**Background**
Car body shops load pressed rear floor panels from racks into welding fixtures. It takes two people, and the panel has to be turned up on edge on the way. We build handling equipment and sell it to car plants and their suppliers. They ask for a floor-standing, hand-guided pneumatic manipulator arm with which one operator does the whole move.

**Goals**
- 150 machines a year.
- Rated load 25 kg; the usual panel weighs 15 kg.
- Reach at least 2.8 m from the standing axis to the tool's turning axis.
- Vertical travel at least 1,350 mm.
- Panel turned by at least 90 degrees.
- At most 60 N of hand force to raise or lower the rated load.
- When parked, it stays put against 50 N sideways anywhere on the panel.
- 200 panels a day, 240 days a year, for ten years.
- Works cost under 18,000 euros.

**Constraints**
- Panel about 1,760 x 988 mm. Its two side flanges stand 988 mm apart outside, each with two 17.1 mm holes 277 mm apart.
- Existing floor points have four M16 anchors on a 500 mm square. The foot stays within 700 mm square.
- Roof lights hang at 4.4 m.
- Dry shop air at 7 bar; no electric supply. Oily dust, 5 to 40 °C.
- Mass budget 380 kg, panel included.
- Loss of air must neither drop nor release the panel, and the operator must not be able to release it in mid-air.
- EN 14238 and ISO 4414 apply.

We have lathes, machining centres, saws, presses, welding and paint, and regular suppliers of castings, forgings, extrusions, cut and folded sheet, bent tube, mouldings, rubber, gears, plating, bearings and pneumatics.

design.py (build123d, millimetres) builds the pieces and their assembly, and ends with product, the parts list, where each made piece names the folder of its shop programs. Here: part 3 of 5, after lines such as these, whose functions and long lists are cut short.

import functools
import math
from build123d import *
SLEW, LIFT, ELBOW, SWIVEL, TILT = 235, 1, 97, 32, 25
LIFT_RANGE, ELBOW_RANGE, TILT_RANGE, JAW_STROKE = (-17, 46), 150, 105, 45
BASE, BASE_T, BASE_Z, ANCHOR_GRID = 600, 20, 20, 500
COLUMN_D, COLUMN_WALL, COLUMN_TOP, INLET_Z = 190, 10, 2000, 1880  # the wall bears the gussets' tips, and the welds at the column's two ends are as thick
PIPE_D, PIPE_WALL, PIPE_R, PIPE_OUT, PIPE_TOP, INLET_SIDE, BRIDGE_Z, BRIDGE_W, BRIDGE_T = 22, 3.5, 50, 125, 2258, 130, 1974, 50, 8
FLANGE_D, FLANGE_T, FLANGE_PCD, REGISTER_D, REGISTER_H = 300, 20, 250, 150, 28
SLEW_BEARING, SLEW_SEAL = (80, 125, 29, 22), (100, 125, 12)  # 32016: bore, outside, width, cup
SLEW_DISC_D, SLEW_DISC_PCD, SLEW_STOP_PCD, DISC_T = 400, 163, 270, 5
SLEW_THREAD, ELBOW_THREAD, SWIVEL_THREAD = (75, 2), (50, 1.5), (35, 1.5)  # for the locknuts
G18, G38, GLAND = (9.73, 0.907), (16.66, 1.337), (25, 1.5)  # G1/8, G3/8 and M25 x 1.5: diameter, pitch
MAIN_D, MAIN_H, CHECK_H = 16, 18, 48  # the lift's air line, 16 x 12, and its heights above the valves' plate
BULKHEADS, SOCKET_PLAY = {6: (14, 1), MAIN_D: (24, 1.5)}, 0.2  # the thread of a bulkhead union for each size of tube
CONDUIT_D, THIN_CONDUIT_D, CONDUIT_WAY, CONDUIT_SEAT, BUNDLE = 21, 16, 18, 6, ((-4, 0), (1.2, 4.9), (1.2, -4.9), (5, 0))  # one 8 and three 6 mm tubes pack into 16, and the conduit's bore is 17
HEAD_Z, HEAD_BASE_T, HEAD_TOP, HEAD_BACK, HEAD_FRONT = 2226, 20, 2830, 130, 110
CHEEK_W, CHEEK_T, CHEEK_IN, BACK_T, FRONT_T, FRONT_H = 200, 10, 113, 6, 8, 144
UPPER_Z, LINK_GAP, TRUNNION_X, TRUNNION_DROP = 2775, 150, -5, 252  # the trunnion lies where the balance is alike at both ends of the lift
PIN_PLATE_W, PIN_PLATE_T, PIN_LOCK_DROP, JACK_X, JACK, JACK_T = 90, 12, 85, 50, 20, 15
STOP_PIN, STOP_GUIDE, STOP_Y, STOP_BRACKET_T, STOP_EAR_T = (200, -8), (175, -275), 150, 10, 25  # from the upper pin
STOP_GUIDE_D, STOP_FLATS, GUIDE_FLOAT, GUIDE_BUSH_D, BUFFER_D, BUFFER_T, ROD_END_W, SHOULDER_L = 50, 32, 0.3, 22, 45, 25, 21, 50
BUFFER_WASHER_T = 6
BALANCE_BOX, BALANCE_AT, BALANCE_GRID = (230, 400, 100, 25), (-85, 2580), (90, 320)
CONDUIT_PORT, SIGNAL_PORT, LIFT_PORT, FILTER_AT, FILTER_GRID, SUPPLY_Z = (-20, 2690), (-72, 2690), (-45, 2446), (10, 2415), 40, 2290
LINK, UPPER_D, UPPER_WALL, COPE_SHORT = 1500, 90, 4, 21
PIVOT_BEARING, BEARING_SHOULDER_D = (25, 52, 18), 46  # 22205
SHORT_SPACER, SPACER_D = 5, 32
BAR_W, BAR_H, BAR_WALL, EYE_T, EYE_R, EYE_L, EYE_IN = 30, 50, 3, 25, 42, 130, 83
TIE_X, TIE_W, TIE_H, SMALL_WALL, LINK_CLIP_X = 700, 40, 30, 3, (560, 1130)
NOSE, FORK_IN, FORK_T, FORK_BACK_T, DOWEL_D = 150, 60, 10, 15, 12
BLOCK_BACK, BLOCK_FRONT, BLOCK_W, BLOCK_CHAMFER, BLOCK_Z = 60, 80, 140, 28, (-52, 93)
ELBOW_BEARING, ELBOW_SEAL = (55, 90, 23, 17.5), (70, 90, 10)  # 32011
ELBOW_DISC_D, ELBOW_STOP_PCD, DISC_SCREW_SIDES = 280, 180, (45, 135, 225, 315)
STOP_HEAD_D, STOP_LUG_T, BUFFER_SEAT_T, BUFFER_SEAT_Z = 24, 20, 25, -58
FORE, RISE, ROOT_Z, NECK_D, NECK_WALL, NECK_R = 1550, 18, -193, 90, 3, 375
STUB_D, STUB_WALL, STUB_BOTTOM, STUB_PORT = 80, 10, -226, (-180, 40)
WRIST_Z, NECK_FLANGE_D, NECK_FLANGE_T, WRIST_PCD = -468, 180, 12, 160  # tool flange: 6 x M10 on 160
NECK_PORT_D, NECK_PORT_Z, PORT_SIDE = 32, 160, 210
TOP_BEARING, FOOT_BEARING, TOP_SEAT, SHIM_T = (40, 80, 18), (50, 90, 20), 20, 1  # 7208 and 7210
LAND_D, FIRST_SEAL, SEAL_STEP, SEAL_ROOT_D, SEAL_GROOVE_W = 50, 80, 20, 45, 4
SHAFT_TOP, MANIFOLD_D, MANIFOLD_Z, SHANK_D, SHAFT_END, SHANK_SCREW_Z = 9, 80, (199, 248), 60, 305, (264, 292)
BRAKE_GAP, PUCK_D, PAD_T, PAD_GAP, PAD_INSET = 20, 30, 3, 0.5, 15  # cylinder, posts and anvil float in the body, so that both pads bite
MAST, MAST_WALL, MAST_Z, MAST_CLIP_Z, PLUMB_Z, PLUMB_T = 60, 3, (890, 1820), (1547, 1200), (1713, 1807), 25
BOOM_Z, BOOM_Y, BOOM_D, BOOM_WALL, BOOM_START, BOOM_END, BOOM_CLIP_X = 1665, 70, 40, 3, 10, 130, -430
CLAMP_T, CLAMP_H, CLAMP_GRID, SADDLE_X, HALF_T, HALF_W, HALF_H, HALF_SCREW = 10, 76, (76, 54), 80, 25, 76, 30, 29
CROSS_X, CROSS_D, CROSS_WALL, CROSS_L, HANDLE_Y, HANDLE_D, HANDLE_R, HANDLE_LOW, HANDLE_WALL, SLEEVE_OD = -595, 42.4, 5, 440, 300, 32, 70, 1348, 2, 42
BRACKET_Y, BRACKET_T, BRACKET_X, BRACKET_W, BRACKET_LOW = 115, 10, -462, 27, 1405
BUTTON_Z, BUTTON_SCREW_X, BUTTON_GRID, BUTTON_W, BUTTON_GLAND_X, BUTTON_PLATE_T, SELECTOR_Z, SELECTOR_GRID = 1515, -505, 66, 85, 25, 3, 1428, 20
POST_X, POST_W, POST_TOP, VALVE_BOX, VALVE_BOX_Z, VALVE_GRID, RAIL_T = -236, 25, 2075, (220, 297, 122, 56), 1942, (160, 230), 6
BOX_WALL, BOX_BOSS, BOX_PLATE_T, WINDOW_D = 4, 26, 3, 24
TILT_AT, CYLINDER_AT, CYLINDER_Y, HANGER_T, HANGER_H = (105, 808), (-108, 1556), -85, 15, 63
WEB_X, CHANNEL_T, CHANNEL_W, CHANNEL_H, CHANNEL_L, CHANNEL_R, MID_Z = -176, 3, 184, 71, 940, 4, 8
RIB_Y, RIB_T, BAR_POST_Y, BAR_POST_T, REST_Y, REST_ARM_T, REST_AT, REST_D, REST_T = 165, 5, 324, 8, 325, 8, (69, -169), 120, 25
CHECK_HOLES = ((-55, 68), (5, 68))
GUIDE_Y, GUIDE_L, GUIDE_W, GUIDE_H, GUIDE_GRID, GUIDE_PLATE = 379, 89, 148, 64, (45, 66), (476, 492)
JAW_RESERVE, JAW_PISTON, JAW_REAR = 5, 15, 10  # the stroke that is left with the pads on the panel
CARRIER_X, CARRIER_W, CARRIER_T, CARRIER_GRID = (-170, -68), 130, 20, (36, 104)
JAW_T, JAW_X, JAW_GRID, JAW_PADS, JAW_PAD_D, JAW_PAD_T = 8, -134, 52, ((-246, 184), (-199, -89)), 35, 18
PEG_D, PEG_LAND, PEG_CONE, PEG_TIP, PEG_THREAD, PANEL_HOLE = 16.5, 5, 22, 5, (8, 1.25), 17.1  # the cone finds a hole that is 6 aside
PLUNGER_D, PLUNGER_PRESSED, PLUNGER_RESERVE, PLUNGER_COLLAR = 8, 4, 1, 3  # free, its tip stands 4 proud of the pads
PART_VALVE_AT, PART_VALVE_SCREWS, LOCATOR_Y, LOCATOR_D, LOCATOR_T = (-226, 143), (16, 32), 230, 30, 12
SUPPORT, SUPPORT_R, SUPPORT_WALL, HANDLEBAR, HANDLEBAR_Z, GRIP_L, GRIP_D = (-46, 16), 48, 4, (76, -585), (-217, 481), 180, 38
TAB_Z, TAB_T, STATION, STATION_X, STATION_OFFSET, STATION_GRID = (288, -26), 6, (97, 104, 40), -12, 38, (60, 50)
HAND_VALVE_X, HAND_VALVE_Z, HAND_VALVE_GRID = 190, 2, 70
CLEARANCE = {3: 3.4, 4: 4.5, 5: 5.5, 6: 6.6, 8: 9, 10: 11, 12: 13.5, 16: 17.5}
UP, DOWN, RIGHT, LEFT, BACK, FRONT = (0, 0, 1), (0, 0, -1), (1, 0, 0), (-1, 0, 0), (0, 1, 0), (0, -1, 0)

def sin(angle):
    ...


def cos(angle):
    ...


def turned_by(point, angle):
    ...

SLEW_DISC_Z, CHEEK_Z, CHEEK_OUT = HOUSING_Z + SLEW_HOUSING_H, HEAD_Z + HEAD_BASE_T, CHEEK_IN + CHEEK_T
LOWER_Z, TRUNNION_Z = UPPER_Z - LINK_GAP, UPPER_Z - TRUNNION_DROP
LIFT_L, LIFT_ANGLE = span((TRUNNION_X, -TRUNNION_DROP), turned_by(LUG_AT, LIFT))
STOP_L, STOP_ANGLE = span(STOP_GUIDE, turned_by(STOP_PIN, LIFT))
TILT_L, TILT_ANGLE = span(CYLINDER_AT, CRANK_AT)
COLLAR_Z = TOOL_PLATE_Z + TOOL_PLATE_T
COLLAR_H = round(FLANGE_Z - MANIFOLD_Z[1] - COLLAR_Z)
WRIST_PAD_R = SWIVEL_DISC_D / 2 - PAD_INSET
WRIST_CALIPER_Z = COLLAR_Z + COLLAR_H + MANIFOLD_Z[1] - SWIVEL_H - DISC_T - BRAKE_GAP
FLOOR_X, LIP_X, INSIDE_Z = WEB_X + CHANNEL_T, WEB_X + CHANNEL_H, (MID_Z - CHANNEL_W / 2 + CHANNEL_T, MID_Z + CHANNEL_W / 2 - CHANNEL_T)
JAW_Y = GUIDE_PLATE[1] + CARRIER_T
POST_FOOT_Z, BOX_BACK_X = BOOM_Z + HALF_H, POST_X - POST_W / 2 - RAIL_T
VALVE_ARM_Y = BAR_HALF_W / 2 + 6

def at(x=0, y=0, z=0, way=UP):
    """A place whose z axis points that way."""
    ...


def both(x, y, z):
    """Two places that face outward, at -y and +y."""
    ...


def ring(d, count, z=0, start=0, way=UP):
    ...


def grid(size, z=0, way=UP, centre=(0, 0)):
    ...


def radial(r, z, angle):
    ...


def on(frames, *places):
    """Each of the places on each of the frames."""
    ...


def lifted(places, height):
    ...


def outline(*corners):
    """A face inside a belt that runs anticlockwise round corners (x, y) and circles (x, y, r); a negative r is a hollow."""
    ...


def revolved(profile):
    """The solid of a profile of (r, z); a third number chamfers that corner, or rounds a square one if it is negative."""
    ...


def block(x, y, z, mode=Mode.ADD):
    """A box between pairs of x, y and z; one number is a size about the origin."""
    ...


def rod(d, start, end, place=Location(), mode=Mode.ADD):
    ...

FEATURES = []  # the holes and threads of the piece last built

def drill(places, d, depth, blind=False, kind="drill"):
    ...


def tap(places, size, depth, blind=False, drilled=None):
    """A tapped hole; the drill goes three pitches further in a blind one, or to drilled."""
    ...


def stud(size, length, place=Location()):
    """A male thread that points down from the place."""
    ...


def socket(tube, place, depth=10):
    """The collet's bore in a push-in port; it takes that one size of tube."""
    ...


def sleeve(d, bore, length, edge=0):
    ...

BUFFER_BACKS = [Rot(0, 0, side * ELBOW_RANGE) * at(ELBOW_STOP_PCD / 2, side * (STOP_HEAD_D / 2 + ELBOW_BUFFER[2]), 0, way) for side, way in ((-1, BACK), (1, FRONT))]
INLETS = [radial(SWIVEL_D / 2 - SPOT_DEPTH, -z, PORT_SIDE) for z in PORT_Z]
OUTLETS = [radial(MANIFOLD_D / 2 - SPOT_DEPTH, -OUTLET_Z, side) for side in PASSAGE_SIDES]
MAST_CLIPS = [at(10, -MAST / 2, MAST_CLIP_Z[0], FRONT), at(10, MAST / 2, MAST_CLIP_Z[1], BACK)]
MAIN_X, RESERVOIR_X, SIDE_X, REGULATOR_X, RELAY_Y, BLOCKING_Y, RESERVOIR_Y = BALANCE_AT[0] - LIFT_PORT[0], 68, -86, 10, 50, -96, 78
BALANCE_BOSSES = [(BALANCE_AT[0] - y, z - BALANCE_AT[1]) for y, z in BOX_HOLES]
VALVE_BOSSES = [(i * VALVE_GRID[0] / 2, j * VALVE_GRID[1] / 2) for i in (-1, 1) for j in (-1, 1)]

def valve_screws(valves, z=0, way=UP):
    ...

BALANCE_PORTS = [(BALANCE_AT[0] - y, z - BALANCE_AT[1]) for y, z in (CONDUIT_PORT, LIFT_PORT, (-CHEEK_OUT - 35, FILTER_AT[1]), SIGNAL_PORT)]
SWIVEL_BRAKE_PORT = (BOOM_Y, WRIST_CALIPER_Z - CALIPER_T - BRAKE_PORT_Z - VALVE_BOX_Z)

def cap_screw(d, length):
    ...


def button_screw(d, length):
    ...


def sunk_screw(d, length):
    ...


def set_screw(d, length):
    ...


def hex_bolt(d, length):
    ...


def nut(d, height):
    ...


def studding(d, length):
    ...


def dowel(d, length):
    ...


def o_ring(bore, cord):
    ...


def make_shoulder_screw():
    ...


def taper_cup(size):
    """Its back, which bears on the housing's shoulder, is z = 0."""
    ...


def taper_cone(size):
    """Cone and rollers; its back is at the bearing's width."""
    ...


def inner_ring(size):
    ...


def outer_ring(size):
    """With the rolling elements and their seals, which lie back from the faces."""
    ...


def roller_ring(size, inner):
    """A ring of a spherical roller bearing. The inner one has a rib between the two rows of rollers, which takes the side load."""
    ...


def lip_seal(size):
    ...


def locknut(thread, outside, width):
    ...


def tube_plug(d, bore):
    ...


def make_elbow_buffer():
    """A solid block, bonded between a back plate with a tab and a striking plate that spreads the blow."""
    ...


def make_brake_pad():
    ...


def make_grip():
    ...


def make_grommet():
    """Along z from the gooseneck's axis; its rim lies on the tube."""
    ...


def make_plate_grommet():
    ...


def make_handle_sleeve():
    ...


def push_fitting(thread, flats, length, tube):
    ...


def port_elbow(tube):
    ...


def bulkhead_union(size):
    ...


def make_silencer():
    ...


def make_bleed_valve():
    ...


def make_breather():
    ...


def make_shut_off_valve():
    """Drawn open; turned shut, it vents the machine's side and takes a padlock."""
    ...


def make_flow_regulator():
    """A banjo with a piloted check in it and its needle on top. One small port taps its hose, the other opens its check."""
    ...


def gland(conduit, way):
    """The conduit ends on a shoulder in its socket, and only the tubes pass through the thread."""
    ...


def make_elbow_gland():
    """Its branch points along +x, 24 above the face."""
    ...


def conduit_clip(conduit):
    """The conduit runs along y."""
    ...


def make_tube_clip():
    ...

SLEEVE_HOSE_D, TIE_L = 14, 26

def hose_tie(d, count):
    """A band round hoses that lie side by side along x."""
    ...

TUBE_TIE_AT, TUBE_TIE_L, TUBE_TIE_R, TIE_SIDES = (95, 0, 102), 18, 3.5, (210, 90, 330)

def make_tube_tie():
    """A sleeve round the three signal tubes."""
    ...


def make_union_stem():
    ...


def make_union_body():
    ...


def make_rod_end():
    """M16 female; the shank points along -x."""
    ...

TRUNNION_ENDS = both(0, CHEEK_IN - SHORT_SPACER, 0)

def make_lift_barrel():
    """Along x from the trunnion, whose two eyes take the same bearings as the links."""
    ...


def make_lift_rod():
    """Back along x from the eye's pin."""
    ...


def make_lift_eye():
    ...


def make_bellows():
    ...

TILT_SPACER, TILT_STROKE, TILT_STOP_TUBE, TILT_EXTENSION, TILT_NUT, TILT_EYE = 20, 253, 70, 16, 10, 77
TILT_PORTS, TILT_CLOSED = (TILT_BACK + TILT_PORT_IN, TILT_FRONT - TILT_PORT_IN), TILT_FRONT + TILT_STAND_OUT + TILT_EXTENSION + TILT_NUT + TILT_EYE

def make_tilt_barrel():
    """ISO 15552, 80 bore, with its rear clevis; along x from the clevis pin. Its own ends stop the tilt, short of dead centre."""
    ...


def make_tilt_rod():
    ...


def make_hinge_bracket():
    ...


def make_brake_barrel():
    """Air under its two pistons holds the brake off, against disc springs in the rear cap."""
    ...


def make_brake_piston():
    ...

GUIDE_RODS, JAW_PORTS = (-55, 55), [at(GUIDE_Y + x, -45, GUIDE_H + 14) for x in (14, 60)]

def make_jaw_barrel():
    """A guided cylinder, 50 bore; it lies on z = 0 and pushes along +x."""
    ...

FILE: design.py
def make_jaw_slide():
    """The jaw stalls on the panel before its piston is home, so that the whole force clamps the flange."""
    mid, piston = GUIDE_H / 2, GUIDE_Y + JAW_REAR + JAW_RESERVE
    with BuildPart() as part:
        block(GUIDE_PLATE, GUIDE_W - 2, (1, GUIDE_H - 1))
        rod(20, piston, GUIDE_PLATE[0], at(z=mid, way=RIGHT))
        rod(49.9, piston, piston + JAW_PISTON, at(z=mid, way=RIGHT))
        for y in GUIDE_RODS:
            rod(20, GUIDE_Y - 25, GUIDE_PLATE[0], at(0, y, mid, RIGHT))
        tap(on(at(GUIDE_PLATE[1], 0, mid, RIGHT), *grid(CARRIER_GRID[::-1])), 8, GUIDE_PLATE[1] - GUIDE_PLATE[0])
    return part.part


# ================================================================ boxes, valves and controls
def lid_screws(box, z):
    return grid((box[0] - 22, box[1] - 22), z)


def shell(box, depth, floor):
    """The walls and corner posts of a box or of its lid; the closed side is at the top if floor is true, otherwise at z = 0."""
    with BuildPart() as part:
        with BuildSketch():
            RectangleRounded(box[0], box[1], 12)
        extrude(amount=depth)
        fillet(part.edges().group_by(Axis.Z)[-1 if floor else 0], 3)
        with BuildSketch(Plane.XY.offset(0 if floor else BOX_WALL)):
            Rectangle(box[0] - 2 * BOX_WALL, box[1] - 2 * BOX_WALL)
            with GridLocations(box[0], box[1], 2, 2):
                RectangleRounded(40, 40, 7, mode=Mode.SUBTRACT)
        extrude(amount=depth - BOX_WALL, mode=Mode.SUBTRACT)
        with BuildSketch(Plane.XY.offset(0 if floor else depth - 8)):  # the rim at the seam
            RectangleRounded(box[0] + 4, box[1] + 4, 14)
            RectangleRounded(box[0] - 2, box[1] - 2, 11, mode=Mode.SUBTRACT)
        extrude(amount=8)
        with BuildSketch(Plane.XY.offset(8 if floor else 4)):  # bands along the corner posts
            with GridLocations(box[0], box[1] - 34, 2, 2):
                Rectangle(3, 6)
        extrude(amount=depth - 12)
    return part.part


def enclosure(box, bosses, ports):
    with BuildPart() as part:
        add(shell(box, box[2], False))
        for x, y in bosses:
            rod(18, 1, BOX_BOSS, Pos(x, y))
        drill([at(x, y, BOX_BOSS) for x, y in bosses], CLEARANCE[6], BOX_BOSS)
        tap(lid_screws(box, box[2]), 5, 15, blind=True)
        for place, thread in ports:
            tap([place], thread, BOX_WALL)
    return part.part


LID_SEAT, BUTTON_THREAD = 8, (22, 1.5)  # 22 mm panel holes


def lid(box, buttons):
    with BuildPart() as part:
        add(shell(box, box[3], True))
        drill(lid_screws(box, box[3]), 11, box[3] - LID_SEAT)
        drill(lid_screws(box, LID_SEAT), CLEARANCE[5], LID_SEAT)
        for x, y in buttons:
            tap([at(x, y, box[3])], BUTTON_THREAD, BOX_WALL)
    return part.part


BALANCE_GLANDS = [at(x, y, 0, DOWN) for x, y in BALANCE_PORTS]
BRAKE_OUTLET, BLEED_PORT, BALANCE_VENT = (at(x, -BALANCE_BOX[1] / 2, 76, FRONT) for x in (-25, -55, 75))
EXHAUST_PORT = at(-BALANCE_BOX[0] / 2, RELAY_Y, BOX_BOSS + BOX_PLATE_T + MAIN_H, LEFT)
SWIVEL_BRAKE_OUTLET, VALVE_VENT = at(*SWIVEL_BRAKE_PORT, 0, DOWN), at(-VALVE_BOX[0] / 2, 0, 66, LEFT)
BALANCE_ENTRIES = [*zip(BALANCE_GLANDS, (GLAND, BULKHEADS[MAIN_D], BULKHEADS[MAIN_D], BULKHEADS[6])), (BRAKE_OUTLET, BULKHEADS[6]), (BLEED_PORT, BULKHEADS[6]), (EXHAUST_PORT, BULKHEADS[MAIN_D]), (BALANCE_VENT, G38)]
SIDE_GLAND = at(VALVE_BOX[0] / 2, -89, 66, RIGHT)
LOW_GLANDS = [at(x, -VALVE_BOX[1] / 2, z, FRONT) for x, z in ((50, 66), (-40, 90), (-35, 48), (-72, 66))]
STOP_BUTTON, INDICATOR = (-55, -122), (10, -72)


PORT_H, KNOB_D = 12, 30


def port_row(y=0, step=16, **tubes):
    """Ports side by side, each with its size of tube."""
    return {name.rstrip("_").replace("_", " "): ((k - (len(tubes) - 1) / 2) * step, y, tube) for k, (name, tube) in enumerate(tubes.items())}


REGULATOR = (50, 50, 42, port_row(-18, 36, out=4, in_=6) | {"tap": (18, 18, 4)})
VALVES = {  # width, length, height, and the push-in ports on top
    "Check valve": (42, 40, 62, {}),
    "Empty regulator": REGULATOR,
    "Load regulator": REGULATOR,
    "Shuttle valve": (42, 24, 22, port_row(0, 14, out=4, load=4, empty=4)),
    "Relay valve": (60, 60, 36, port_row(pilot=4)),
    "Lowering valve": (42, 36, 36, port_row(pilot=4)),
    "Blocking valve": (42, 40, 36, port_row(-10, 24, pilot=4, tap=4) | port_row(10, bleed=6)),
    "Set-down sensor": (42, 56, 22, port_row(18, 22, signal=6, in_=4) | port_row(0, 22, pilot=4, empty=4) | port_row(-18, 22, load=4, lift=4)),
    "Supply sensor": (60, 30, 26, port_row(0, 22, out=6, sense=4, in_=6)),
    "Dump valve": (42, 40, 26, port_row(0, 22, pilot=4, in_=6)),
    "Brake tee": (64, 24, 22, port_row(elbow=6, slew=6, lift=4, in_=6)),
    "Grip valve": (124, 40, 36, port_row(10, 32, far_shut=6, far_open=6, near_shut=6) | port_row(-10, 32, grip=4, release=4, in_=6, near_open=6) | {"state": (-52, 10, 4)}),
    "Grip regulator": (50, 50, 42, port_row(-18, 36, out=6, in_=6)),
    "Brake valve": (110, 40, 36, {"arm": (0, 10, 6), "swivel": (36, 10, 6)} | port_row(-10, 36, far=4, in_=6, near=4)),
    "Threshold sensor": (48, 40, 30, port_row(10, 28, load=6, in_=6) | port_row(-10, 28, sense=4, indicator=4)),
    "Release interlock": (84, 40, 30, port_row(10, 22, load_in=6, grip=4, release=4, lower=4) | port_row(-10, 22, far=4, load_out=6, down=6, near=4) | port_row(state=4)),
    "Supply block": (72, 24, 22, port_row(0, 18, stop=8, in_=8, grip=6, load=6)),
    "Control block": (90, 24, 22, port_row(0, 18, brake=6, far_handle=4, in_=8, near_handle=4, near_mast=8)),
}

RESERVOIR_PORTS = {name: (at(-52, y, 36), tube) for name, y, tube in (("dump", 6, 6), ("sensor", 21, 4), ("empty", 36, 6), ("tool", 55, 8))} | {
    "in": (at(0, -108 - PORT_H, CHECK_H, FRONT), MAIN_D), "relay": (at(-48 - PORT_H, RELAY_Y - RESERVOIR_Y, MAIN_H, LEFT), MAIN_D)}
SIDE_PORTS = {  # the lift's valves stand in line, so that the big tubes between them are short and straight: the face, the way along it, the height and the tube
    "Check valve": {"in": (FRONT, 0, CHECK_H, MAIN_D), "out": (BACK, 0, CHECK_H, MAIN_D), "sensor": (FRONT, 12, 14, 4), "dump": (FRONT, -12, 14, 4)},  # both taps lie ahead of its seat
    "Relay valve": {"in": (RIGHT, 0, MAIN_H, MAIN_D), "out": (FRONT, 0, MAIN_H, MAIN_D), "exhaust": (LEFT, 0, MAIN_H, MAIN_D)},
    "Lowering valve": {"in": (BACK, 0, MAIN_H, MAIN_D), "out": (FRONT, 0, MAIN_H, MAIN_D)},
    "Blocking valve": {"in": (BACK, 0, MAIN_H, MAIN_D)},
}
BLOCKING_OUTLET = at(0, LIFT_PORT[1] - BALANCE_AT[1] - BLOCKING_Y, 8, DOWN)  # an elbow, over the bulkhead in the box's floor


def valve_ports(name):
    """The mouth of each port, and its size of tube."""
    if name == "Reservoir":
        return RESERVOIR_PORTS
    w, length, height, on_top = VALVES[name]
    ports = {port: (at(x, y, height + PORT_H), tube) for port, (x, y, tube) in on_top.items()}
    ports |= {port: (at(way[0] * (w / 2 + PORT_H) + along, way[1] * (length / 2 + PORT_H), z, way), tube) for port, (way, along, z, tube) in SIDE_PORTS.get(name, {}).items()}
    return ports | ({"out": (BLOCKING_OUTLET, MAIN_D)} if name == "Blocking valve" else {})


def push_ports(ports):
    for place, tube in ports:
        rod(tube + 5, -PORT_H - 2, 0, place)
        socket(tube, place)


def valve(name):
    """A valve that stands on its plate, held by two screws from behind."""
    w, h, d, _ = VALVES[name]
    with BuildPart() as part:
        block(w, h, (0, d))
        if "regulator" in name:
            add(revolved([(0, d), (KNOB_D / 2 + 3, d), (KNOB_D / 2, d + 12), (KNOB_D / 2, d + 36, 3), (0, d + 36)]))
            rod(30, h / 2, h / 2 + 12, at(z=d / 2 + 2, way=BACK))  # gauge
        if name == "Blocking valve":
            block(24, (BLOCKING_OUTLET.position.Y - 12, 0), (18, d))
        if name in ("Lowering valve", "Dump valve"):
            add(Pos(0, -13) * revolved([(0, d), (4.5, d), (4.5, d + 14, 1), (0, d + 14)]))  # its vent, with a throttle and a silencer
        push_ports(valve_ports(name).values())
        tap(valve_screws({"": (0, 0)}, way=DOWN), 5, 11, blind=True)
    return part.part


def make_reservoir():
    """With a rail of ports along its side."""
    with BuildPart() as part:
        add(at(z=CHECK_H, way=FRONT) * revolved([(0, -108), (20, -104), (35, -92), (40, -78), (40, 78), (35, 92), (20, 104), (0, 108)]))
        block(46, 60, (0, 20))
        block((-60, -20), (-3, 64), (8, 24))
        block((-48, -20), (-43, -3), (5, 31))
        push_ports(RESERVOIR_PORTS.values())
        tap(valve_screws({"": (0, 0)}, way=DOWN), 5, 11, blind=True)
    return part.part


def make_filter_regulator():
    """Its back is z = 0, its bowl hangs along -y and the air runs along x."""
    upright = at(z=35, way=BACK)
    with BuildPart() as part:
        block(62, 56, (0, 66))
        add(upright * revolved([(0, -150), (6, -150), (6, -135), (24, -125), (26, -28), (22, 28), (22, 44), (19, 44), (19, 80, 4), (0, 80)]))
        rod(42, 66, 88)  # gauge
        for tube, way in ((12, RIGHT), (MAIN_D, LEFT)):
            rod(tube + 6, 0, 50, at(z=35, way=way))
            rod(tube + SOCKET_PLAY, 0, 50, at(z=35, way=way), Mode.SUBTRACT)
        tap([at(s * FILTER_GRID / 2, 0, 0, DOWN) for s in (-1, 1)], 6, 12, blind=True)
    return part.part


def button(d, height):
    with BuildPart() as part:
        stud(BUTTON_THREAD, 16)
        add(revolved([(0, 0), (d / 2 - 3, 0), (d / 2 - 3, height * 0.3), (d / 2, height * 0.3), (d / 2, height, 2), (0, height)]))
    return part.part


SELECTOR_PORTS = (-28, -14)
STATION_PORTS = [at(x + BRACKET_X - BRACKET_W / 2 - BUTTON_SCREW_X, 0, -44, DOWN) for x in SELECTOR_PORTS]


def make_upper_station():
    """Its face is toward -x; the valve behind it takes the screws."""
    with BuildPart() as part:
        with BuildSketch(Plane.YZ.offset(-66)):
            RectangleRounded(BUTTON_W, 104, 6)
        extrude(amount=50)
        block((-16, 66), BUTTON_W, 88)
        tap([at(-66, 0, -8, LEFT)], BUTTON_THREAD, 18, blind=True)
        tap([at(BUTTON_GLAND_X, 0, 44)], GLAND, 10, blind=True)
        tap([p for x in (0, BRACKET_X - BUTTON_SCREW_X) for s in (-1, 1) for p in both(x, BUTTON_W / 2, s * BUTTON_GRID / 2)], 5, 12, blind=True)
        for port in STATION_PORTS:
            socket(4, port)
    return part.part


def make_selector():
    """Screwed by its face at x = 0."""
    with BuildPart() as part:
        block((-44, 0), 30, 36)
        add(at(-44, way=LEFT) * revolved([(0, 0), (14, 0), (11, 16), (0, 16)]))
        block((-66, -58), 9, (-6, 26))
        tap([at(0, 0, s * SELECTOR_GRID / 2, RIGHT) for s in (-1, 1)], 5, 12, blind=True)
        for port in (port for x in SELECTOR_PORTS for port in both(x, 15, 0)):
            socket(4, port)
    return part.part


def make_lower_station():
    w, h, d = STATION
    with BuildPart() as part:
        with BuildSketch():
            RectangleRounded(w, h, 7)
        extrude(amount=d)
        fillet(part.edges().group_by(Axis.Z)[-1], 2)
        drill(grid((w - 22, h - 34), d), 8, 3)  # the lid's screws
        drill([at(way=DOWN)], 17, 14)
        tap([at(-6, 0, d)], BUTTON_THREAD, 18, blind=True)
        tap(grid(STATION_GRID, way=DOWN), 5, 12, blind=True)
    return part.part


def make_guarded_button():
    with BuildPart() as part:
        stud(BUTTON_THREAD, 16)
        block((-21, 42), 38, (0, 3))
        extrude(Pos(0, 0, 3) * outline((-17, -15, 4), (14, -15, 4), (14, 15, 4), (-17, 15, 4)), 14)
    return part.part


HAND_PORTS = [at(x, y, z, LEFT) for x, y, z in ((-50, 32, 8), (-8, 32, 26), (22, 46, 12))]


def make_hand_valve():
    """It lies on z = 0, along x."""
    with BuildPart() as part:
        block(140, 42, (0, 34))
        block((-42, -4), 46, (2, 38))
        block((-38, -12), 36, (38, 39))  # legend plate
        block((6, 26), 24, (34, 34.5))  # type plate
        add(Pos(-56, -6) * revolved([(0, 34), (15, 34), (15, 44), (8, 48), (8, 62), (13, 66), (13, 84, 3), (0, 84)]))
        for x in (-32, 23):
            add(at(x, -21, 17, FRONT) * revolved([(0, 0), (6, 0), (6, 9), (9, 9), (9, 34, 2), (0, 34)]))  # silencers
        for port in HAND_PORTS:  # push-in elbows
            rod(13, -28, 0, port)
            rod(12, 20, port.position.Y + 4, at(port.position.X + 20, 0, port.position.Z, BACK))
            socket(8, port)
        tap([at(s * HAND_VALVE_GRID / 2, 0, 0, DOWN) for s in (-1, 1)], 5, 12, blind=True)
    return part.part


CHECK_PORTS = {"shut": (at(-62, 0, 57), 6), "open": (at(-36, 0, 57), 6), "part": (at(-14, 0, 57), 4)}
TILT_SUPPLY_PORT, CONNECTOR_DEPTH = at(60, -13, 22, RIGHT), 14
NEAR_CONNECTORS = {"mast": (at(30, -45, 22, FRONT), CONDUIT_D, (8, 6, 6, 4)), "upper": (at(20, 0, 67), 16, (4, 4)), "lower": (at(70, 10, 22, RIGHT), 12, (4, 4))}
FAR_CONNECTORS = {"mast": (at(30, 45, 22, BACK), CONDUIT_D, (6, 6, 4))}


def grip_check(ports, connectors):
    """A conduit ends in a connector's hood, where each of its tubes has a collet of its own."""
    with BuildPart() as part:
        block((-80, 48), 46, (0, 45))
        push_ports([*CHECK_PORTS.values(), *ports])
        for place, conduit, tubes in connectors.values():
            hood = 2 * conduit - 8
            add(place * revolved([(0, -23), (hood / 2 + 2, -23), (hood / 2 + 2, -4), (conduit / 2 + 2, 0), (conduit / 2 + 0.05, 0), (conduit / 2 + 0.05, -6), (hood / 2, -6), (hood / 2, -CONNECTOR_DEPTH), (0, -CONNECTOR_DEPTH)]))
            for tube, collet in zip(tubes, ring(hood - 2 * max(tubes) + 1, len(tubes), -CONNECTOR_DEPTH)):
                socket(tube, place * collet, 8)
        tap([at(x, 0, 0, DOWN) for x, _ in CHECK_HOLES], 6, 14, blind=True)
    return part.part


PART_PORTS, PLUNGER_FOOT = [at(50, side * 6, 6, RIGHT) for side in (-1, 1)], 3


def make_part_valve():
    """It lies on the jaw. The panel's flange presses its plunger only when the pegs are home."""
    with BuildPart() as part:
        block((-8, 40), 24, (0, 12))
        rod(PLUNGER_D + 3.1, PLUNGER_FOOT - PLUNGER_RESERVE, PLUNGER_FOOT + PLUNGER_COLLAR + PLUNGER_PRESSED, mode=Mode.SUBTRACT)
        rod(PLUNGER_D + 0.06, PLUNGER_FOOT, 12, mode=Mode.SUBTRACT)
        push_ports([(port, 4) for port in PART_PORTS])
        drill([at(x, 0, 12) for x in PART_VALVE_SCREWS], CLEARANCE[4], 12)
    return part.part


def make_part_plunger():
    """Pressed in by the panel's flange."""
    r, neck = PLUNGER_D / 2, PLUNGER_FOOT + PLUNGER_COLLAR
    with BuildPart() as part:
        add(revolved([(0, PLUNGER_FOOT), (r + 1.5, PLUNGER_FOOT), (r + 1.5, neck), (r, neck), (r, JAW_PAD_T, 1.5), (0, JAW_PAD_T)]))
    return part.part


# ================================================================ the work
PANEL_Y = JAW_Y - JAW_PAD_T
PANEL_LIP = (12, 12, 12, 14, 26, 30, 34, 32, 30, 30, 26, 20, 14)
PANEL_NEAR = ((-960, 1000), (-835, 988), (-670, 978), (-480, 950), (-390, 942), (-215, 908), (-93, 799), (-8, 618), (74, 585), (182, 582), (439, 570), (540, 530), (800, 520))
PANEL_ARCH = ((-860, 860), (-775, 806), (-680, 830), (-480, 905), (-398, 950), (-225, 905), (-95, 797), (-10, 616), (74, 562), (182, 560), (439, 555), (560, 520), (790, 510))
PANEL_FLOOR = ((-780, 895), (-730, 890), (-635, 912), (-475, 955), (-388, 972), (-230, 925), (-100, 797), (-14, 612), (90, 548), (210, 545), (460, 542), (580, 505), (760, 490))
PANEL_SEAT = (*PANEL_FLOOR[:8], (110, 565), (238, 624), (440, 548), *PANEL_FLOOR[11:])
PANEL_FAR = ((-761, 1028), (-706, 1016), (-600, 1000), (-434, 972), (-372, 984), (-215, 908), (-93, 799), (-8, 618), (74, 565), (213, 545), (501, 545), (600, 530), (727, 515))


def panel_section(y, line, depths, sunk=0):
    points = [Vector(x, y, z) for x, z in line]
    runs = [(b - a).normalized() for a, b in zip(points, points[1:])]
    downs = [Vector(r.Z, 0, -r.X) for r in ((a + b).normalized() for a, b in zip(runs[:1] + runs, runs + runs[-1:]))]
    return Wire.make_polygon([p + n * sunk for p, n in zip(points, downs)] + [p + n * (sunk + d) for p, n, d in zip(points, downs, depths)][::-1])


def make_floor_panel():
    """The pressing that the tool carries, in the tool's frame"""
    thin = [2] * len(PANEL_LIP)
    beads = [(y + step, PANEL_FLOOR, thin, sunk) for y in (-170, 0, 170) for step, sunk in ((-45, 0), (-25, 16), (25, 16), (45, 0))]
    rows = [(-PANEL_Y, PANEL_NEAR, PANEL_LIP), (2 - PANEL_Y, PANEL_NEAR, PANEL_LIP), (3 - PANEL_Y, PANEL_NEAR, thin), (-460, PANEL_NEAR, thin), (-330, PANEL_ARCH, thin), *beads,
            (290, PANEL_FLOOR, thin), (330, PANEL_SEAT, thin), (365, PANEL_SEAT, thin), (455, PANEL_FAR, thin), (PANEL_Y - 3, PANEL_FAR, thin), (PANEL_Y - 2, PANEL_FAR, PANEL_LIP), (PANEL_Y, PANEL_FAR, PANEL_LIP)]
    with BuildPart() as part:
        add(Solid.make_loft([panel_section(*row) for row in rows], ruled=True))
        rod(230, 450, 600, Pos(340, -5), Mode.SUBTRACT)
        for pad in JAW_PADS:
            x, z = turned_by(pad, TILT)
            for place in both(TILT_AT[0] + x, PANEL_Y, TILT_AT[1] + z):
                rod(PANEL_HOLE, -4, 1, place, Mode.SUBTRACT)
    return part.part


# ================================================================ the list of pieces
S235, S355, C45, CRMO, AL, AL_SHEET = "mild steel S235", "structural steel S355", "steel C45", "alloy steel 42CrMo4", "aluminium 6061-T6", "aluminium 5052-H32"
YELLOW, ZINC, BRIGHT, BLACK, GREY, RUBBER = "#d9bc0a paint", "zinc steel", "aluminium", "black plastic", "#cfd0d4 plastic", "#2e2f33 rubber"

MADE = {
    (S355, YELLOW): ("Base plate", "Column", "Gusset", "Column flange", "Slew housing", "Head base", "Head cheek", "Filter cheek", "Head back", "Head front", "Pin plate", "Jack block", "Stop bracket", "Stop web",
                     "Upper tube", "Head boss", "Elbow boss", "Nose boss", "Cylinder lug", "Stop ear", "Lower bar", "Link eye", "Link tie", "Link yoke", "Yoke cap", "Link nose", "Elbow cheek", "Elbow back", "Stop lug", "Buffer seat",
                     "Hub", "Stub", "Root cone", "Root sleeve", "Gooseneck", "Neck flange", "Tool collar", "Tool plate", "Tool clevis", "Mast", "Mast pad", "Plumb block", "Hanger plate", "Foot lug", "Hinge boss",
                     "Frame ear", "Crank pin", "Jaw"),
    (S235, YELLOW): ("Standpipe", "Pipe bridge", "Mast clamp", "Boom saddle", "Boom", "Cross tube", "Handle", "Button bracket", "Post foot", "Box post", "Box rail",
                     "Frame channel", "Frame rib", "Bar post", "Rest arm", "Support tube", "End plate", "Handlebar", "Station tab", "Valve arm"),
    (S235, ZINC): ("Slew disc", "Elbow disc", "Swivel disc", "Caliper anvil", "Brake puck", "Pin washer", "Small washer", "Short spacer", "Boom seat", "Boom cap", "Bar seat", "Bar cap"),
    (S235, "blackened steel"): ("Keeper",),
    (C45, ZINC): ("Stop guide", "Swivel shaft", "Caliper post"),
    (C45, "steel"): ("Slew spacer", "Elbow spacer"),
    (CRMO, "steel"): ("Slew spindle", "Elbow spindle", "Head pin", "Trunnion pin", "Elbow pin", "Lug pin", "Mast pin", "Tilt pin", "Cylinder pin", "Jaw peg"),
    ("spring steel", "steel"): ("Return spring",),
    (AL, BRIGHT): ("Elbow block", "Elbow cap", "Swivel housing", "Caliper body", "Wrist caliper body", "Caliper side", "Caliper foot"),
    (AL, "#303134 paint"): ("Jaw carrier",),
    (AL_SHEET, BRIGHT): ("Cylinder guard", "Button plate", "Balance plate", "Valve plate"),
    ("phosphor bronze", "bronze"): ("Hinge bush",),
    ("PA6", "#e8e2d0 plastic"): ("Rest pad", "Jaw pad", "Locator", "Guide bush"),
}
SCREWS = {"ISO4762": cap_screw, "ISO7380": button_screw, "ISO10642": sunk_screw, "ISO4017": hex_bolt, "ISO4026": set_screw, "ROD": studding}
FASTENERS = {
    "Anchor": "ROD M16x90", "Flange bolt": "ISO4017 M16x60", "Disc screw": "ISO10642 M6x16", "Head screw": "ISO4762 M12x35 10.9", "Plate lock screw": "ISO4762 M10x25", "Jack screw": "ISO4762 M8x35",
    "Keeper screw": "ISO4762 M8x16", "Pin screw": "ISO10642 M8x25", "Guide screw": "ISO10642 M8x16", "Stop rod": "ROD M16x480", "Guard screw": "ISO7380 M6x12", "Block screw": "ISO4762 M12x35",
    "Cap screw": "ISO7380 M5x12", "Spindle screw": "ISO4017 M12x30 10.9", "Hub screw": "ISO10642 M6x16", "Elbow stop": "ISO4762 M16x20 10.9", "Wrist screw": "ISO4762 M10x55",
    "Collar screw": "ISO10642 M10x25", "Caliper bolt": "ISO4762 M8x110", "Anvil screw": "ISO10642 M8x70", "Side screw": "ISO4762 M6x16", "Foot screw": "ISO4762 M8x25",
    "Plumb bolt": "ISO4017 M10x40", "Clamp screw": "ISO4762 M8x80", "Boom screw": "ISO4762 M8x45", "Saddle screw": "ISO4762 M8x20", "Hanger screw": "ISO4762 M10x25", "Box screw": "ISO4762 M6x35",
    "Valve screw": "ISO7380 M5x12", "Lid screw": "ISO4762 M5x20", "Filter screw": "ISO4762 M6x20", "Clip screw": "ISO10642 M3x8", "Station screw": "ISO4762 M5x20", "Cover screw": "ISO7380 M5x12",
    "Selector screw": "ISO4762 M5x35", "Barrel screw": "ISO7380 M8x16", "Carrier screw": "ISO10642 M8x35", "Jaw screw": "ISO7380 M8x25", "Rest screw": "ISO4762 M8x35",
    "Bar screw": "ISO4762 M6x35", "Seat screw": "ISO4762 M6x16", "Tab screw": "ISO7380 M5x16", "Check screw": "ISO4762 M6x16", "Jack set screw": "ISO4026 M8x20", "Plug screw": "ISO4026 M8x8",
    "Rail plug": "ISO4026 M12x10", "Passage plug": "ISO4026 M10x8", "Buffer screw": "ISO7380 M6x12", "Locator screw": "ISO7380 M6x12", "Part valve screw": "ISO4762 M4x20", "Tube clip screw": "ISO4762 M5x8",
}
STANDARD = {
    "Nut M16": ("ISO4032 M16", lambda: nut(16, 14.8)), "Plumb nut": ("ISO4032 M10", lambda: nut(10, 8.4)), "Stop nut": ("ISO4032 M16", lambda: nut(16, 14.8)),
    "Washer M16": ("ISO7089 M16", lambda: sleeve(30, 17, 3)), "Washer M10": ("ISO7089 M10", lambda: sleeve(20, 10.5, 2)),
    "Swivel seal": ("ORING 45x3", lambda: o_ring(SEAL_ROOT_D, 3)),
}
LIFT_UNIT = "single-acting low-friction pneumatic cylinder 160 bore x 350, rear trunnion with two bearing seats 52 N7, breather and hose-break valve, 10 bar"
TILT_UNIT = f"cushioned pneumatic cylinder ISO 15552 80 bore x {TILT_STROKE} with a {TILT_STOP_TUBE} mm stop tube, rod {TILT_EXTENSION} mm longer, clevis on a {TILT_SPACER} mm spacer, rod eye, {TILT_CLOSED} between pins, 10 bar"
BRAKE_UNIT, JAW_UNIT = "spring-applied brake cylinder, two pistons of 63 bore x 5, 1900 N, released by 4 bar", f"guided pneumatic cylinder 50 bore x {JAW_STROKE + JAW_RESERVE}"
PART_UNIT = f"flat plunger valve 3/2, spring-shut, 4 mm ports, switches at 1.5 of its {PLUNGER_PRESSED + PLUNGER_RESERVE} mm stroke"
BOUGHT = {  # name: what is ordered, finish, material, grams, shape
    "Slew cup": ("taper roller bearing 32016 80x125x29", "steel", "bearing steel 100Cr6", 400, lambda: taper_cup(SLEW_BEARING)),
    "Slew cone": ("taper roller bearing 32016 80x125x29", "steel", "bearing steel 100Cr6", 870, lambda: taper_cone(SLEW_BEARING)),
    "Elbow cup": ("taper roller bearing 32011 55x90x23", "steel", "bearing steel 100Cr6", 180, lambda: taper_cup(ELBOW_BEARING)),
    "Elbow cone": ("taper roller bearing 32011 55x90x23", "steel", "bearing steel 100Cr6", 380, lambda: taper_cone(ELBOW_BEARING)),
    "Pivot outer ring": ("sealed spherical roller bearing SB22205 SS 25x52x18", "steel", "bearing steel 100Cr6", 130, lambda: roller_ring(PIVOT_BEARING, False)),
    "Pivot inner ring": ("sealed spherical roller bearing SB22205 SS 25x52x18", "steel", "bearing steel 100Cr6", 50, lambda: roller_ring(PIVOT_BEARING, True)),
    "Top outer ring": ("angular contact ball bearing 7208 2RS 40x80x18", "steel", "bearing steel 100Cr6", 250, lambda: outer_ring(TOP_BEARING)),
    "Top inner ring": ("angular contact ball bearing 7208 2RS 40x80x18", "steel", "bearing steel 100Cr6", 120, lambda: inner_ring(TOP_BEARING)),
    "Foot outer ring": ("angular contact ball bearing 7210 2RS 50x90x20", "steel", "bearing steel 100Cr6", 310, lambda: outer_ring(FOOT_BEARING)),
    "Foot inner ring": ("angular contact ball bearing 7210 2RS 50x90x20", "steel", "bearing steel 100Cr6", 160, lambda: inner_ring(FOOT_BEARING)),
    "Slew seal": ("radial shaft seal 100x125x12", RUBBER, "rubber NBR", 80, lambda: lip_seal(SLEW_SEAL)),
    "Elbow seal": ("radial shaft seal 70x90x10", RUBBER, "rubber NBR", 40, lambda: lip_seal(ELBOW_SEAL)),
    "Slew locknut": ("self-locking bearing nut KMK 15, M75x2", "steel", "steel", 270, lambda: locknut(SLEW_THREAD, 98, 13)),
    "Elbow locknut": ("self-locking bearing nut KMK 10, M50x1.5", "steel", "steel", 140, lambda: locknut(ELBOW_THREAD, 70, 11)),
    "Swivel locknut": ("self-locking bearing nut KMK 7, M35x1.5", "steel", "steel", 70, lambda: locknut(SWIVEL_THREAD, 52, 9)),
    "Union stem": ("rotary union G3/8, one passage, side outlet, 10 bar", "steel", "steel", 90, make_union_stem),
    "Union body": ("rotary union G3/8, one passage, side outlet, 10 bar", "brass", "brass", 260, make_union_body),
    "Lift barrel": (LIFT_UNIT, BRIGHT, "aluminium", 9000, make_lift_barrel),
    "Lift rod": (LIFT_UNIT, "chrome", "steel", 6600, make_lift_rod),
    "Lift eye": ("rod eye M24x2 for a 25 mm pin", ZINC, "steel", 670, make_lift_eye),
    "Bellows": ("rod bellows for a 40 mm rod, 120 to 480 long", "#1d1e20 rubber", "rubber NBR", 220, make_bellows),
    "Tilt barrel": (TILT_UNIT, BRIGHT, "aluminium", 4200, make_tilt_barrel),
    "Tilt rod": (TILT_UNIT, "chrome", "steel", 2400, make_tilt_rod),
    "Hinge bracket": ("hinge bracket ISO 15552 AB7 for 80 bore", BRIGHT, "aluminium", 420, make_hinge_bracket),
    "Brake barrel": (BRAKE_UNIT, BRIGHT, "aluminium", 750, make_brake_barrel),
    "Brake piston": (BRAKE_UNIT, "steel", "steel", 260, make_brake_piston),
    "Brake pad": ("moulded friction lining 30 x 3, dry friction 0.42", "#5a2a20 plastic", "friction lining", 4, make_brake_pad),
    "Jaw barrel": (JAW_UNIT, "#55575c paint", "aluminium", 1600, make_jaw_barrel),
    "Jaw slide": (JAW_UNIT, "blackened steel", "steel", 1500, make_jaw_slide),
    "Block dowel": ("hardened dowel pin ISO 8734 12x30", "steel", "steel", 27, lambda: dowel(DOWEL_D, 30)),
    "Rod end": ("rod end M16 female", ZINC, "steel", 200, make_rod_end),
    "Shoulder screw": ("shoulder screw ISO 7379 16x50, M12, class 12.9", "blackened steel", "steel", 125, make_shoulder_screw),
    "Safety washer": ("serrated safety washer S10, 16 x 10.5 x 1", "steel", "steel", 1, lambda: sleeve(16, 10.5, 1)),
    "Wide washer": ("wide washer DIN 9021 M8", ZINC, "steel", 6, lambda: sleeve(24, 8.4, 2)),
    "Buffer washer": ("hardened washer DIN 6340 M16, 45 x 17 x 6", ZINC, "steel", 64, lambda: sleeve(45, 17, BUFFER_WASHER_T)),
    "Port fitting": ("push-in fitting G1/8 for 6 mm tube, with sealing ring", "chrome", "brass", 12, lambda: push_fitting(G18, 14, 22, 6)),
    "Supply fitting": ("push-in fitting G1/8 for 8 mm tube, with sealing ring", "chrome", "brass", 14, lambda: push_fitting(G18, 14, 22, 8)),
    "Port elbow": ("push-in swivel elbow G1/8 for 6 mm tube, with sealing ring", "chrome", "brass", 18, lambda: port_elbow(6)),
    "Supply elbow": ("push-in swivel elbow G1/8 for 8 mm tube, with sealing ring", "chrome", "brass", 20, lambda: port_elbow(8)),
    "Hose fitting": ("push-in fitting G3/8 for 12 mm hose, with sealing ring", "chrome", "brass", 35, lambda: push_fitting(G38, 20, 26, 12)),
    "Hose bulkhead": ("push-in bulkhead union M24x1.5, 16 mm at both ends", "chrome", "brass", 80, lambda: bulkhead_union(MAIN_D)),
    "Tube bulkhead": ("push-in bulkhead union M14x1, 6 mm at both ends", "chrome", "brass", 28, lambda: bulkhead_union(6)),
    "Silencer": ("high-flow bulkhead silencer M24x1.5 for 16 mm tube, sintered", "bronze", "brass", 130, make_silencer),
    "Breather": ("sintered breather G3/8", "bronze", "brass", 20, make_breather),
    "Bleed valve": ("bulkhead bleed needle M14x1 for 6 mm tube", "chrome", "brass", 45, make_bleed_valve),
    "Shut-off valve": ("lockable venting angle ball valve G3/8, 10 bar", "chrome", "brass", 260, make_shut_off_valve),
    "Flow regulator": ("banjo flow regulator G3/8 with piloted check and hand override, for 8 mm tube, pilots 4 mm", "brass", "brass", 120, make_flow_regulator),
    "Gland": ("conduit gland M25x1.5, with a socket for 21 mm conduit", BLACK, "PA6", 20, lambda: gland(CONDUIT_D, CONDUIT_WAY)),
    "Handle gland": ("conduit gland M25x1.5, with a socket for 16 mm conduit", BLACK, "PA6", 20, lambda: gland(THIN_CONDUIT_D, 14.5)),
    "Elbow gland": ("conduit elbow gland M25x1.5, with a socket for 21 mm conduit", BLACK, "PA6", 45, make_elbow_gland),
    "Conduit clip": ("conduit clip 21 mm", "#45474c plastic", "PA6", 12, lambda: conduit_clip(CONDUIT_D)),
    "Boom clip": ("conduit clip 16 mm", "#45474c plastic", "PA6", 10, lambda: conduit_clip(THIN_CONDUIT_D)),
    "Tube clip": ("twin clip for 4 mm tubes", BLACK, "PA6", 1, make_tube_clip),
    "Hose tie": ("rubber band 26 wide, for two 14 mm hoses", "#1d1e20 rubber", "rubber EPDM", 5, lambda: hose_tie(SLEEVE_HOSE_D, 2)),
    "Conduit tie": ("rubber band 26 wide, for a 16 mm conduit", "#1d1e20 rubber", "rubber EPDM", 4, lambda: hose_tie(THIN_CONDUIT_D, 1)),
    "Tube tie": ("rubber band 18 wide, for three 6 mm tubes", "#cfe3ee rubber", "silicone", 1, make_tube_tie),
    "Stub plug": ("rubber tube plug 80", "#d9bc0a rubber", "rubber EPDM", 40, lambda: tube_plug(STUB_D - 2, STUB_D - 2 * STUB_WALL)),
    "Boom plug": ("rubber tube plug 40", "#1d1e20 rubber", "rubber EPDM", 10, lambda: tube_plug(BOOM_D, BOOM_D - 2 * BOOM_WALL)),
    "Grommet": ("push-in grommet 32 x 27", "#1d1e20 rubber", "rubber EPDM", 4, make_grommet),
    "Stop buffer": ("polyurethane ring buffer 45 x 15.5 x 25, 95 Shore A", "#b3451f rubber", "TPU", 42, lambda: sleeve(BUFFER_D, 15.5, BUFFER_T)),
    "Elbow buffer": ("polyurethane block buffer 38 x 24 x 28, bonded between two steel plates, 95 Shore A", "#b3451f rubber", "TPU", 75, make_elbow_buffer),
    "Swivel shim": ("shim rings DIN 988 40 x 50, packed to set the bearings", "steel", "steel", 6, lambda: sleeve(50, 40.1, SHIM_T)),
    "Plate grommet": ("push-in grommet 24 x 20", "#1d1e20 rubber", "rubber EPDM", 2, make_plate_grommet),
    "Grip": ("closed handle grip 32 x 180", "#3b3c40 rubber", "rubber EPDM", 70, make_grip),
    "Handle sleeve": ("foam handle sleeve 32 x 42", "#3b3c40 rubber", "foam", 50, make_handle_sleeve),
    "Balance box": ("enclosure 400 x 230 x 125 with threaded entries", GREY, "PC", 1500, lambda: enclosure(BALANCE_BOX, BALANCE_BOSSES, BALANCE_ENTRIES)),
    "Balance lid": ("lid for enclosure 400 x 230", GREY, "PC", 600, lambda: lid(BALANCE_BOX, [])),
    "Valve box": ("enclosure 300 x 220 x 180 with threaded entries", GREY, "PC", 1100, lambda: enclosure(VALVE_BOX, VALVE_BOSSES, [(SWIVEL_BRAKE_OUTLET, BULKHEADS[6]), (VALVE_VENT, G38), *[(place, GLAND) for place in (SIDE_GLAND, *LOW_GLANDS)]])),
    "Valve lid": ("deep lid for enclosure 300 x 220", GREY, "PC", 550, lambda: lid(VALVE_BOX, [STOP_BUTTON, INDICATOR])),
    "Filter regulator": ("filter-regulator G1/2 with gauge, 40 micron, 10 bar", BRIGHT, "aluminium", 700, make_filter_regulator),
    "Check valve": ("check valve G1/2 with two gauge ports on its inlet", BRIGHT, "aluminium", 260, lambda: valve("Check valve")),
    "Empty regulator": ("precision pressure regulator G1/4, 0 to 6 bar, with gauge", BRIGHT, "aluminium", 350, lambda: valve("Empty regulator")),
    "Load regulator": ("pressure regulator G1/4, 0 to 8 bar, with gauge and reverse flow", BRIGHT, "aluminium", 300, lambda: valve("Load regulator")),
    "Shuttle valve": ("shuttle valve G1/8 with a one-way throttle at its outlet", BRIGHT, "aluminium", 80, lambda: valve("Shuttle valve")),
    "Relay valve": ("pilot-operated relay valve G1/2 with ported exhaust", BRIGHT, "aluminium", 600, lambda: valve("Relay valve")),
    "Lowering valve": ("3/2 air-piloted poppet valve G1/2; its spring shuts the inlet and vents the outlet through a throttle", BLACK, "aluminium", 280, lambda: valve("Lowering valve")),
    "Blocking valve": ("2/2 air-piloted poppet valve G1/2, spring-shut, with two gauge ports on its outlet", BRIGHT, "aluminium", 280, lambda: valve("Blocking valve")),
    "Set-down sensor": ("pneumatic logic block: differential pressure valve set to 0.6 bar, memory valve and shuttle valve", BLACK, "aluminium", 180, lambda: valve("Set-down sensor")),
    "Supply sensor": ("adjustable pressure sequence valve 3/2 G1/8 with external pilot, normally closed and venting, set to 6 bar", BLACK, "aluminium", 130, lambda: valve("Supply sensor")),
    "Dump valve": ("3/2 air-piloted valve G1/8, normally open to its silencer, shut by 2 bar", BLACK, "aluminium", 110, lambda: valve("Dump valve")),
    "Grip regulator": ("pressure regulator G1/8, 0 to 8 bar, with gauge", BRIGHT, "aluminium", 200, lambda: valve("Grip regulator")),
    "Part valve": (PART_UNIT, BLACK, "aluminium", 30, make_part_valve),
    "Part plunger": (PART_UNIT, "steel", "steel", 6, make_part_plunger),
    "Reservoir": ("air reservoir 1 litre, 11 bar", "#2c5aa0 paint", "steel", 900, make_reservoir),
    "Grip valve": ("5/2 air-piloted memory valve G1/8 with branched outlets", BLACK, "aluminium", 260, lambda: valve("Grip valve")),
    "Brake valve": ("3/2 air-piloted valve G1/8, normally closed and venting, two pilots through an AND valve", BLACK, "aluminium", 300, lambda: valve("Brake valve")),
    "Threshold sensor": ("adjustable pressure sequence valve 3/2 G1/8 with external pilot, venting", BLACK, "aluminium", 70, lambda: valve("Threshold sensor")),
    "Release interlock": ("pneumatic logic block: two-hand AND, changeover by the jaws' state, hold-to-run signal cut-off and release AND", BLACK, "aluminium", 190, lambda: valve("Release interlock")),
    "Brake tee": ("distributor block with four ports", BRIGHT, "aluminium", 75, lambda: valve("Brake tee")),
    "Supply block": ("distributor block with four ports", BRIGHT, "aluminium", 85, lambda: valve("Supply block")),
    "Control block": ("distributor block with five ports", BRIGHT, "aluminium", 105, lambda: valve("Control block")),
    "Stop button": ("latching mushroom stop button 22 mm with 3/2 valve, venting when pressed", "#5e1a1e plastic", "PA6", 70, lambda: button(36, 38)),
    "Grip indicator": ("pneumatic indicator 22 mm", "white plastic", "PA6", 30, lambda: button(34, 16)),
    "Upper station": ("push-button station with 3/2 valve", "#b9b8bc plastic", "PC", 420, make_upper_station),
    "Push button": ("push button 22 mm", BLACK, "PA6", 25, lambda: button(32, 20)),
    "Selector": ("3/2 selector valve G1/8, open to run and venting to park", BLACK, "aluminium", 130, make_selector),
    "Lower station": ("flat push-button station with 3/2 valve", GREY, "PC", 300, make_lower_station),
    "Guarded button": ("guarded push button 22 mm with legend plate", BLACK, "PA6", 35, make_guarded_button),
    "Hand valve": ("5/3 hand lever valve G1/4, spring-centred, with silencers", "#26262a paint", "aluminium", 450, make_hand_valve),
    "Grip check": ("block of two piloted check valves G1/8 with hand overrides, three multi-tube connectors and a supply branch", BRIGHT, "aluminium", 620, lambda: grip_check([(TILT_SUPPLY_PORT, 8)], NEAR_CONNECTORS)),
    "Far grip check": ("block of two piloted check valves G1/8 with hand overrides and one multi-tube connector", BRIGHT, "aluminium", 600, lambda: grip_check([], FAR_CONNECTORS)),
    "Floor panel": ("pressed car floor panel, the workpiece", "#d5d8de paint", "steel", 15000, make_floor_panel),
}


@functools.cache
def piece(name):
    """The shape of a piece, and its entry in the product."""
    FEATURES.clear()
    if name in FASTENERS:
        standard, size = FASTENERS[name].split()[:2]
        return SCREWS[standard](*map(int, size[1:].split("x"))), {"bought": FASTENERS[name], "finish": ZINC}
    if name in STANDARD:
        return STANDARD[name][1](), {"bought": STANDARD[name][0]}
    if name in BOUGHT:
        bought, finish, material, grams, build = BOUGHT[name]
        shape, entry = build(), {"bought": bought, "finish": finish, "material": material, "grams": grams}
    else:
        (material, finish), folder = next(kind for kind, names in MADE.items() if name in names), name.lower().replace(" ", "_")
        shape, entry = globals()["make_" + folder](), {"folder": folder, "material": material, "finish": finish}
    threads = [{"male": f["kind"] == "stud", "d": f["d"], "pitch": f["pitch"], "from": list(f["place"].position), "to": list((f["place"] * Pos(0, 0, -f["depth"])).position)} for f in FEATURES if f["kind"] in ("tap", "stud")]
    return shape, {**entry, "threads": threads} if threads and name in BOUGHT else entry


PLACED = []  # each copy's name, piece, body and place


def copies(name, body, places):
    """Copies of a piece on one body, or shared out evenly in turn if body is a list."""
    places = places if isinstance(places, list) else [places]
    for k, place in enumerate(places):
        PLACED.append((f"{name}-{sum(p[1] == name for p in PLACED) + 1}", name, body[k * len(body) // len(places)] if isinstance(body, list) else body, place))
    return [place * piece(name)[0] for place in places]


FLOOR = Location()
HEAD = Rot(0, 0, SLEW)
UPPER, LOWER = (HEAD * Pos(0, 0, z) * Rot(0, -LIFT, 0) for z in (UPPER_Z, LOWER_Z))
RAM = HEAD * Pos(TRUNNION_X, 0, TRUNNION_Z) * Rot(0, -LIFT_ANGLE, 0)
STAY = HEAD * Pos(STOP_GUIDE[0], STOP_Y, UPPER_Z + STOP_GUIDE[1]) * Rot(0, -STOP_ANGLE, 0)
KNUCKLE = HEAD * Pos(LINK * cos(LIFT) + NOSE, 0, LOWER_Z + LINK * sin(LIFT))
FOREARM = KNUCKLE * Rot(0, 0, ELBOW)

ROOT = FOREARM * Pos(0, 0, ROOT_Z) * Rot(0, -RISE, 0)
WRIST = FOREARM * Pos(FORE, 0, WRIST_Z)
SHAFT = WRIST * Rot(0, 0, SWIVEL)
TOOL = SHAFT * Pos(0, 0, -MANIFOLD_Z[1] - COLLAR_H - COLLAR_Z)
BOOM = TOOL * Pos(0, BOOM_Y, BOOM_Z)
TILTER = TOOL * Pos(CYLINDER_AT[0], CYLINDER_Y, CYLINDER_AT[1]) * Rot(0, -TILT_ANGLE, 0)
FRAME = TOOL * Pos(TILT_AT[0], 0, TILT_AT[1]) * Rot(0, -TILT, 0)
BAR = FRAME * Pos(*HANDLEBAR, 0)
CALIPERS = [HEAD * Rot(0, 0, 180) * Pos(SLEW_DISC_D / 2 - PAD_INSET, 0, HEAD_Z), KNUCKLE * Rot(0, 0, -90) * Pos(ELBOW_DISC_D / 2 - PAD_INSET, 0, BLOCK_Z[0]),
            TOOL * Rot(0, 0, 180) * at(WRIST_PAD_R, 0, WRIST_CALIPER_Z, DOWN)]
BOXES = [HEAD * at(-CHEEK_W / 2, *BALANCE_AT, LEFT), TOOL * at(BOX_BACK_X, BOOM_Y, VALVE_BOX_Z, LEFT)]
GUIDES = on(FRAME * at(FLOOR_X, 0, MID_Z, RIGHT), Rot(0, 0, 180), Location())
CARRIERS = on(FRAME, *both(0, GUIDE_PLATE[1], MID_Z))
JAW_PAD_PLACES = on(FRAME, *[at(x, s * JAW_Y, z, way) for s, way in ((-1, BACK), (1, FRONT)) for x, z in JAW_PADS])
PART_VALVES = on(FRAME, *[at(PART_VALVE_AT[0], s * JAW_Y, PART_VALVE_AT[1], way) for s, way in ((-1, BACK), (1, FRONT))])
CHANNEL = FRAME * at(WEB_X, 0, MID_Z, RIGHT)
LOCATORS = on(CHANNEL, *[at(s * LOCATOR_Y, 0, 0, DOWN) for s in (-1, 1)])
CHECKS = on(FRAME, *both(0, RIB_Y + RIB_T, CHECK_HOLES[0][1]))
JACKS = on(HEAD, *[Plane((d * JACK_X, s * (CHEEK_OUT + 8), LOWER_Z), (0, 0, -s * d), (d, 0, 0)).location for s in (-1, 1) for d in (-1, 1)])
KEEPERS = on(HEAD, *both(TRUNNION_X, CHEEK_OUT, TRUNNION_Z))
ELBOW_BUFFERS = on(KNUCKLE * Pos(0, 0, BUFFER_SEAT_Z), *BUFFER_BACKS)
UPPER_STATIONS = on(TOOL, *[Pos(BUTTON_SCREW_X, BOOM_Y + s * (BRACKET_Y + BRACKET_T + BUTTON_W / 2), BUTTON_Z) for s in (-1, 1)])
SELECTORS = on(TOOL, *[Pos(BRACKET_X - BRACKET_W / 2, BOOM_Y + s * (BRACKET_Y + BRACKET_T / 2), SELECTOR_Z) for s in (-1, 1)])
LOWER_STATIONS = on(BAR, *[at(STATION_X - HANDLEBAR[0], HANDLE_D / 2, z + s * STATION_OFFSET, FRONT) for z, s in zip(TAB_Z, (1, -1))])
HANDLES = on(BOOM * Pos(CROSS_X), Rot(0, 0, -90), Rot(0, 0, 90))
BAR_SEATS = on(BAR, *[Pos(0, 0, SUPPORT[1] - z) * Rot(0, 0, 90) for z in (0, HALF_T)])
BOOM_SEATS = on(BOOM, *[at(x - HALF_T / 2, way=RIGHT) * Rot(0, 0, turn) for x, turn in ((-SADDLE_X, 90), (SADDLE_X, 90), (POST_X, 0))])
HAND_VALVE = FRAME * at(HAND_VALVE_X, HANDLEBAR[1] + VALVE_ARM_Y, HAND_VALVE_Z, FRONT)
HANGER = TOOL * at(-MAST / 2 - HANGER_T, CYLINDER_Y, CYLINDER_AT[1], LEFT)
CLIPS = [*on(UPPER, *[at(x, 0, -UPPER_D / 2, DOWN) * Rot(0, 0, 90) for x in LINK_CLIP_X]), *on(TOOL, *MAST_CLIPS), BOOM * at(BOOM_CLIP_X, -BOOM_D / 2, 0, FRONT) * Rot(0, 0, 90)]
SWIVEL_PORTS, SWIVEL_OUTLETS = on(WRIST, *INLETS), on(on(SHAFT, *OUTLETS), Rot(0, 0, -35))
COLUMN_INLET = radial(PIPE_OUT, INLET_Z, INLET_SIDE)
FILTER = HEAD * at(FILTER_AT[0], -CHEEK_OUT, FILTER_AT[1], FRONT)
UNION = HEAD * Pos(0, 0, PIPE_TOP) * Rot(0, 0, -60)  # the union's body is turned by its hose
REGULATORS = on(TILTER, at(TILT_PORTS[0], 0, -47, DOWN), at(TILT_PORTS[1], 0, -47, DOWN) * Rot(0, 0, 120))
ELBOW_GLAND = BOXES[1] * SIDE_GLAND * Rot(0, 0, -150)
HOSE_TIE, CONDUIT_TIE = TILTER * Pos(425, -64, 18), FRAME * at(124, -480, 135) * Rot(0, 12, 0)
TUBE_TIE = WRIST * Rot(0, 0, PORT_SIDE) * Pos(TUBE_TIE_AT) * Rot(0, 143, 0)
ANCHORS = grid((ANCHOR_GRID, ANCHOR_GRID))
FLANGE_BOLTS = ring(FLANGE_PCD, 8, COLUMN_TOP, 22.5)
BRAKED, JAWS, BOXED = ["head", "elbow", "tool"], ["near jaw", "far jaw"], ["head", "tool"]
PLUNGERS = ["near plunger", "far plunger"]
FLOATS, PADS = ([f"{axis} {what}" for axis in ("slew", "elbow", "swivel")] for what in ("float", "pad"))
BEARING_W = PIVOT_BEARING[2]
PIVOTS = [*on(UPPER, *both(0, CHEEK_IN - SHORT_SPACER - BEARING_W, 0), *both(LINK, FORK_IN - SHORT_SPACER - BEARING_W, 0)),
          *on(LOWER, *both(0, EYE_IN + EYE_T - BEARING_W, 0), *both(LINK, FORK_IN - SHORT_SPACER - BEARING_W, 0)), *lifted(on(RAM, *TRUNNION_ENDS), -BEARING_W)]
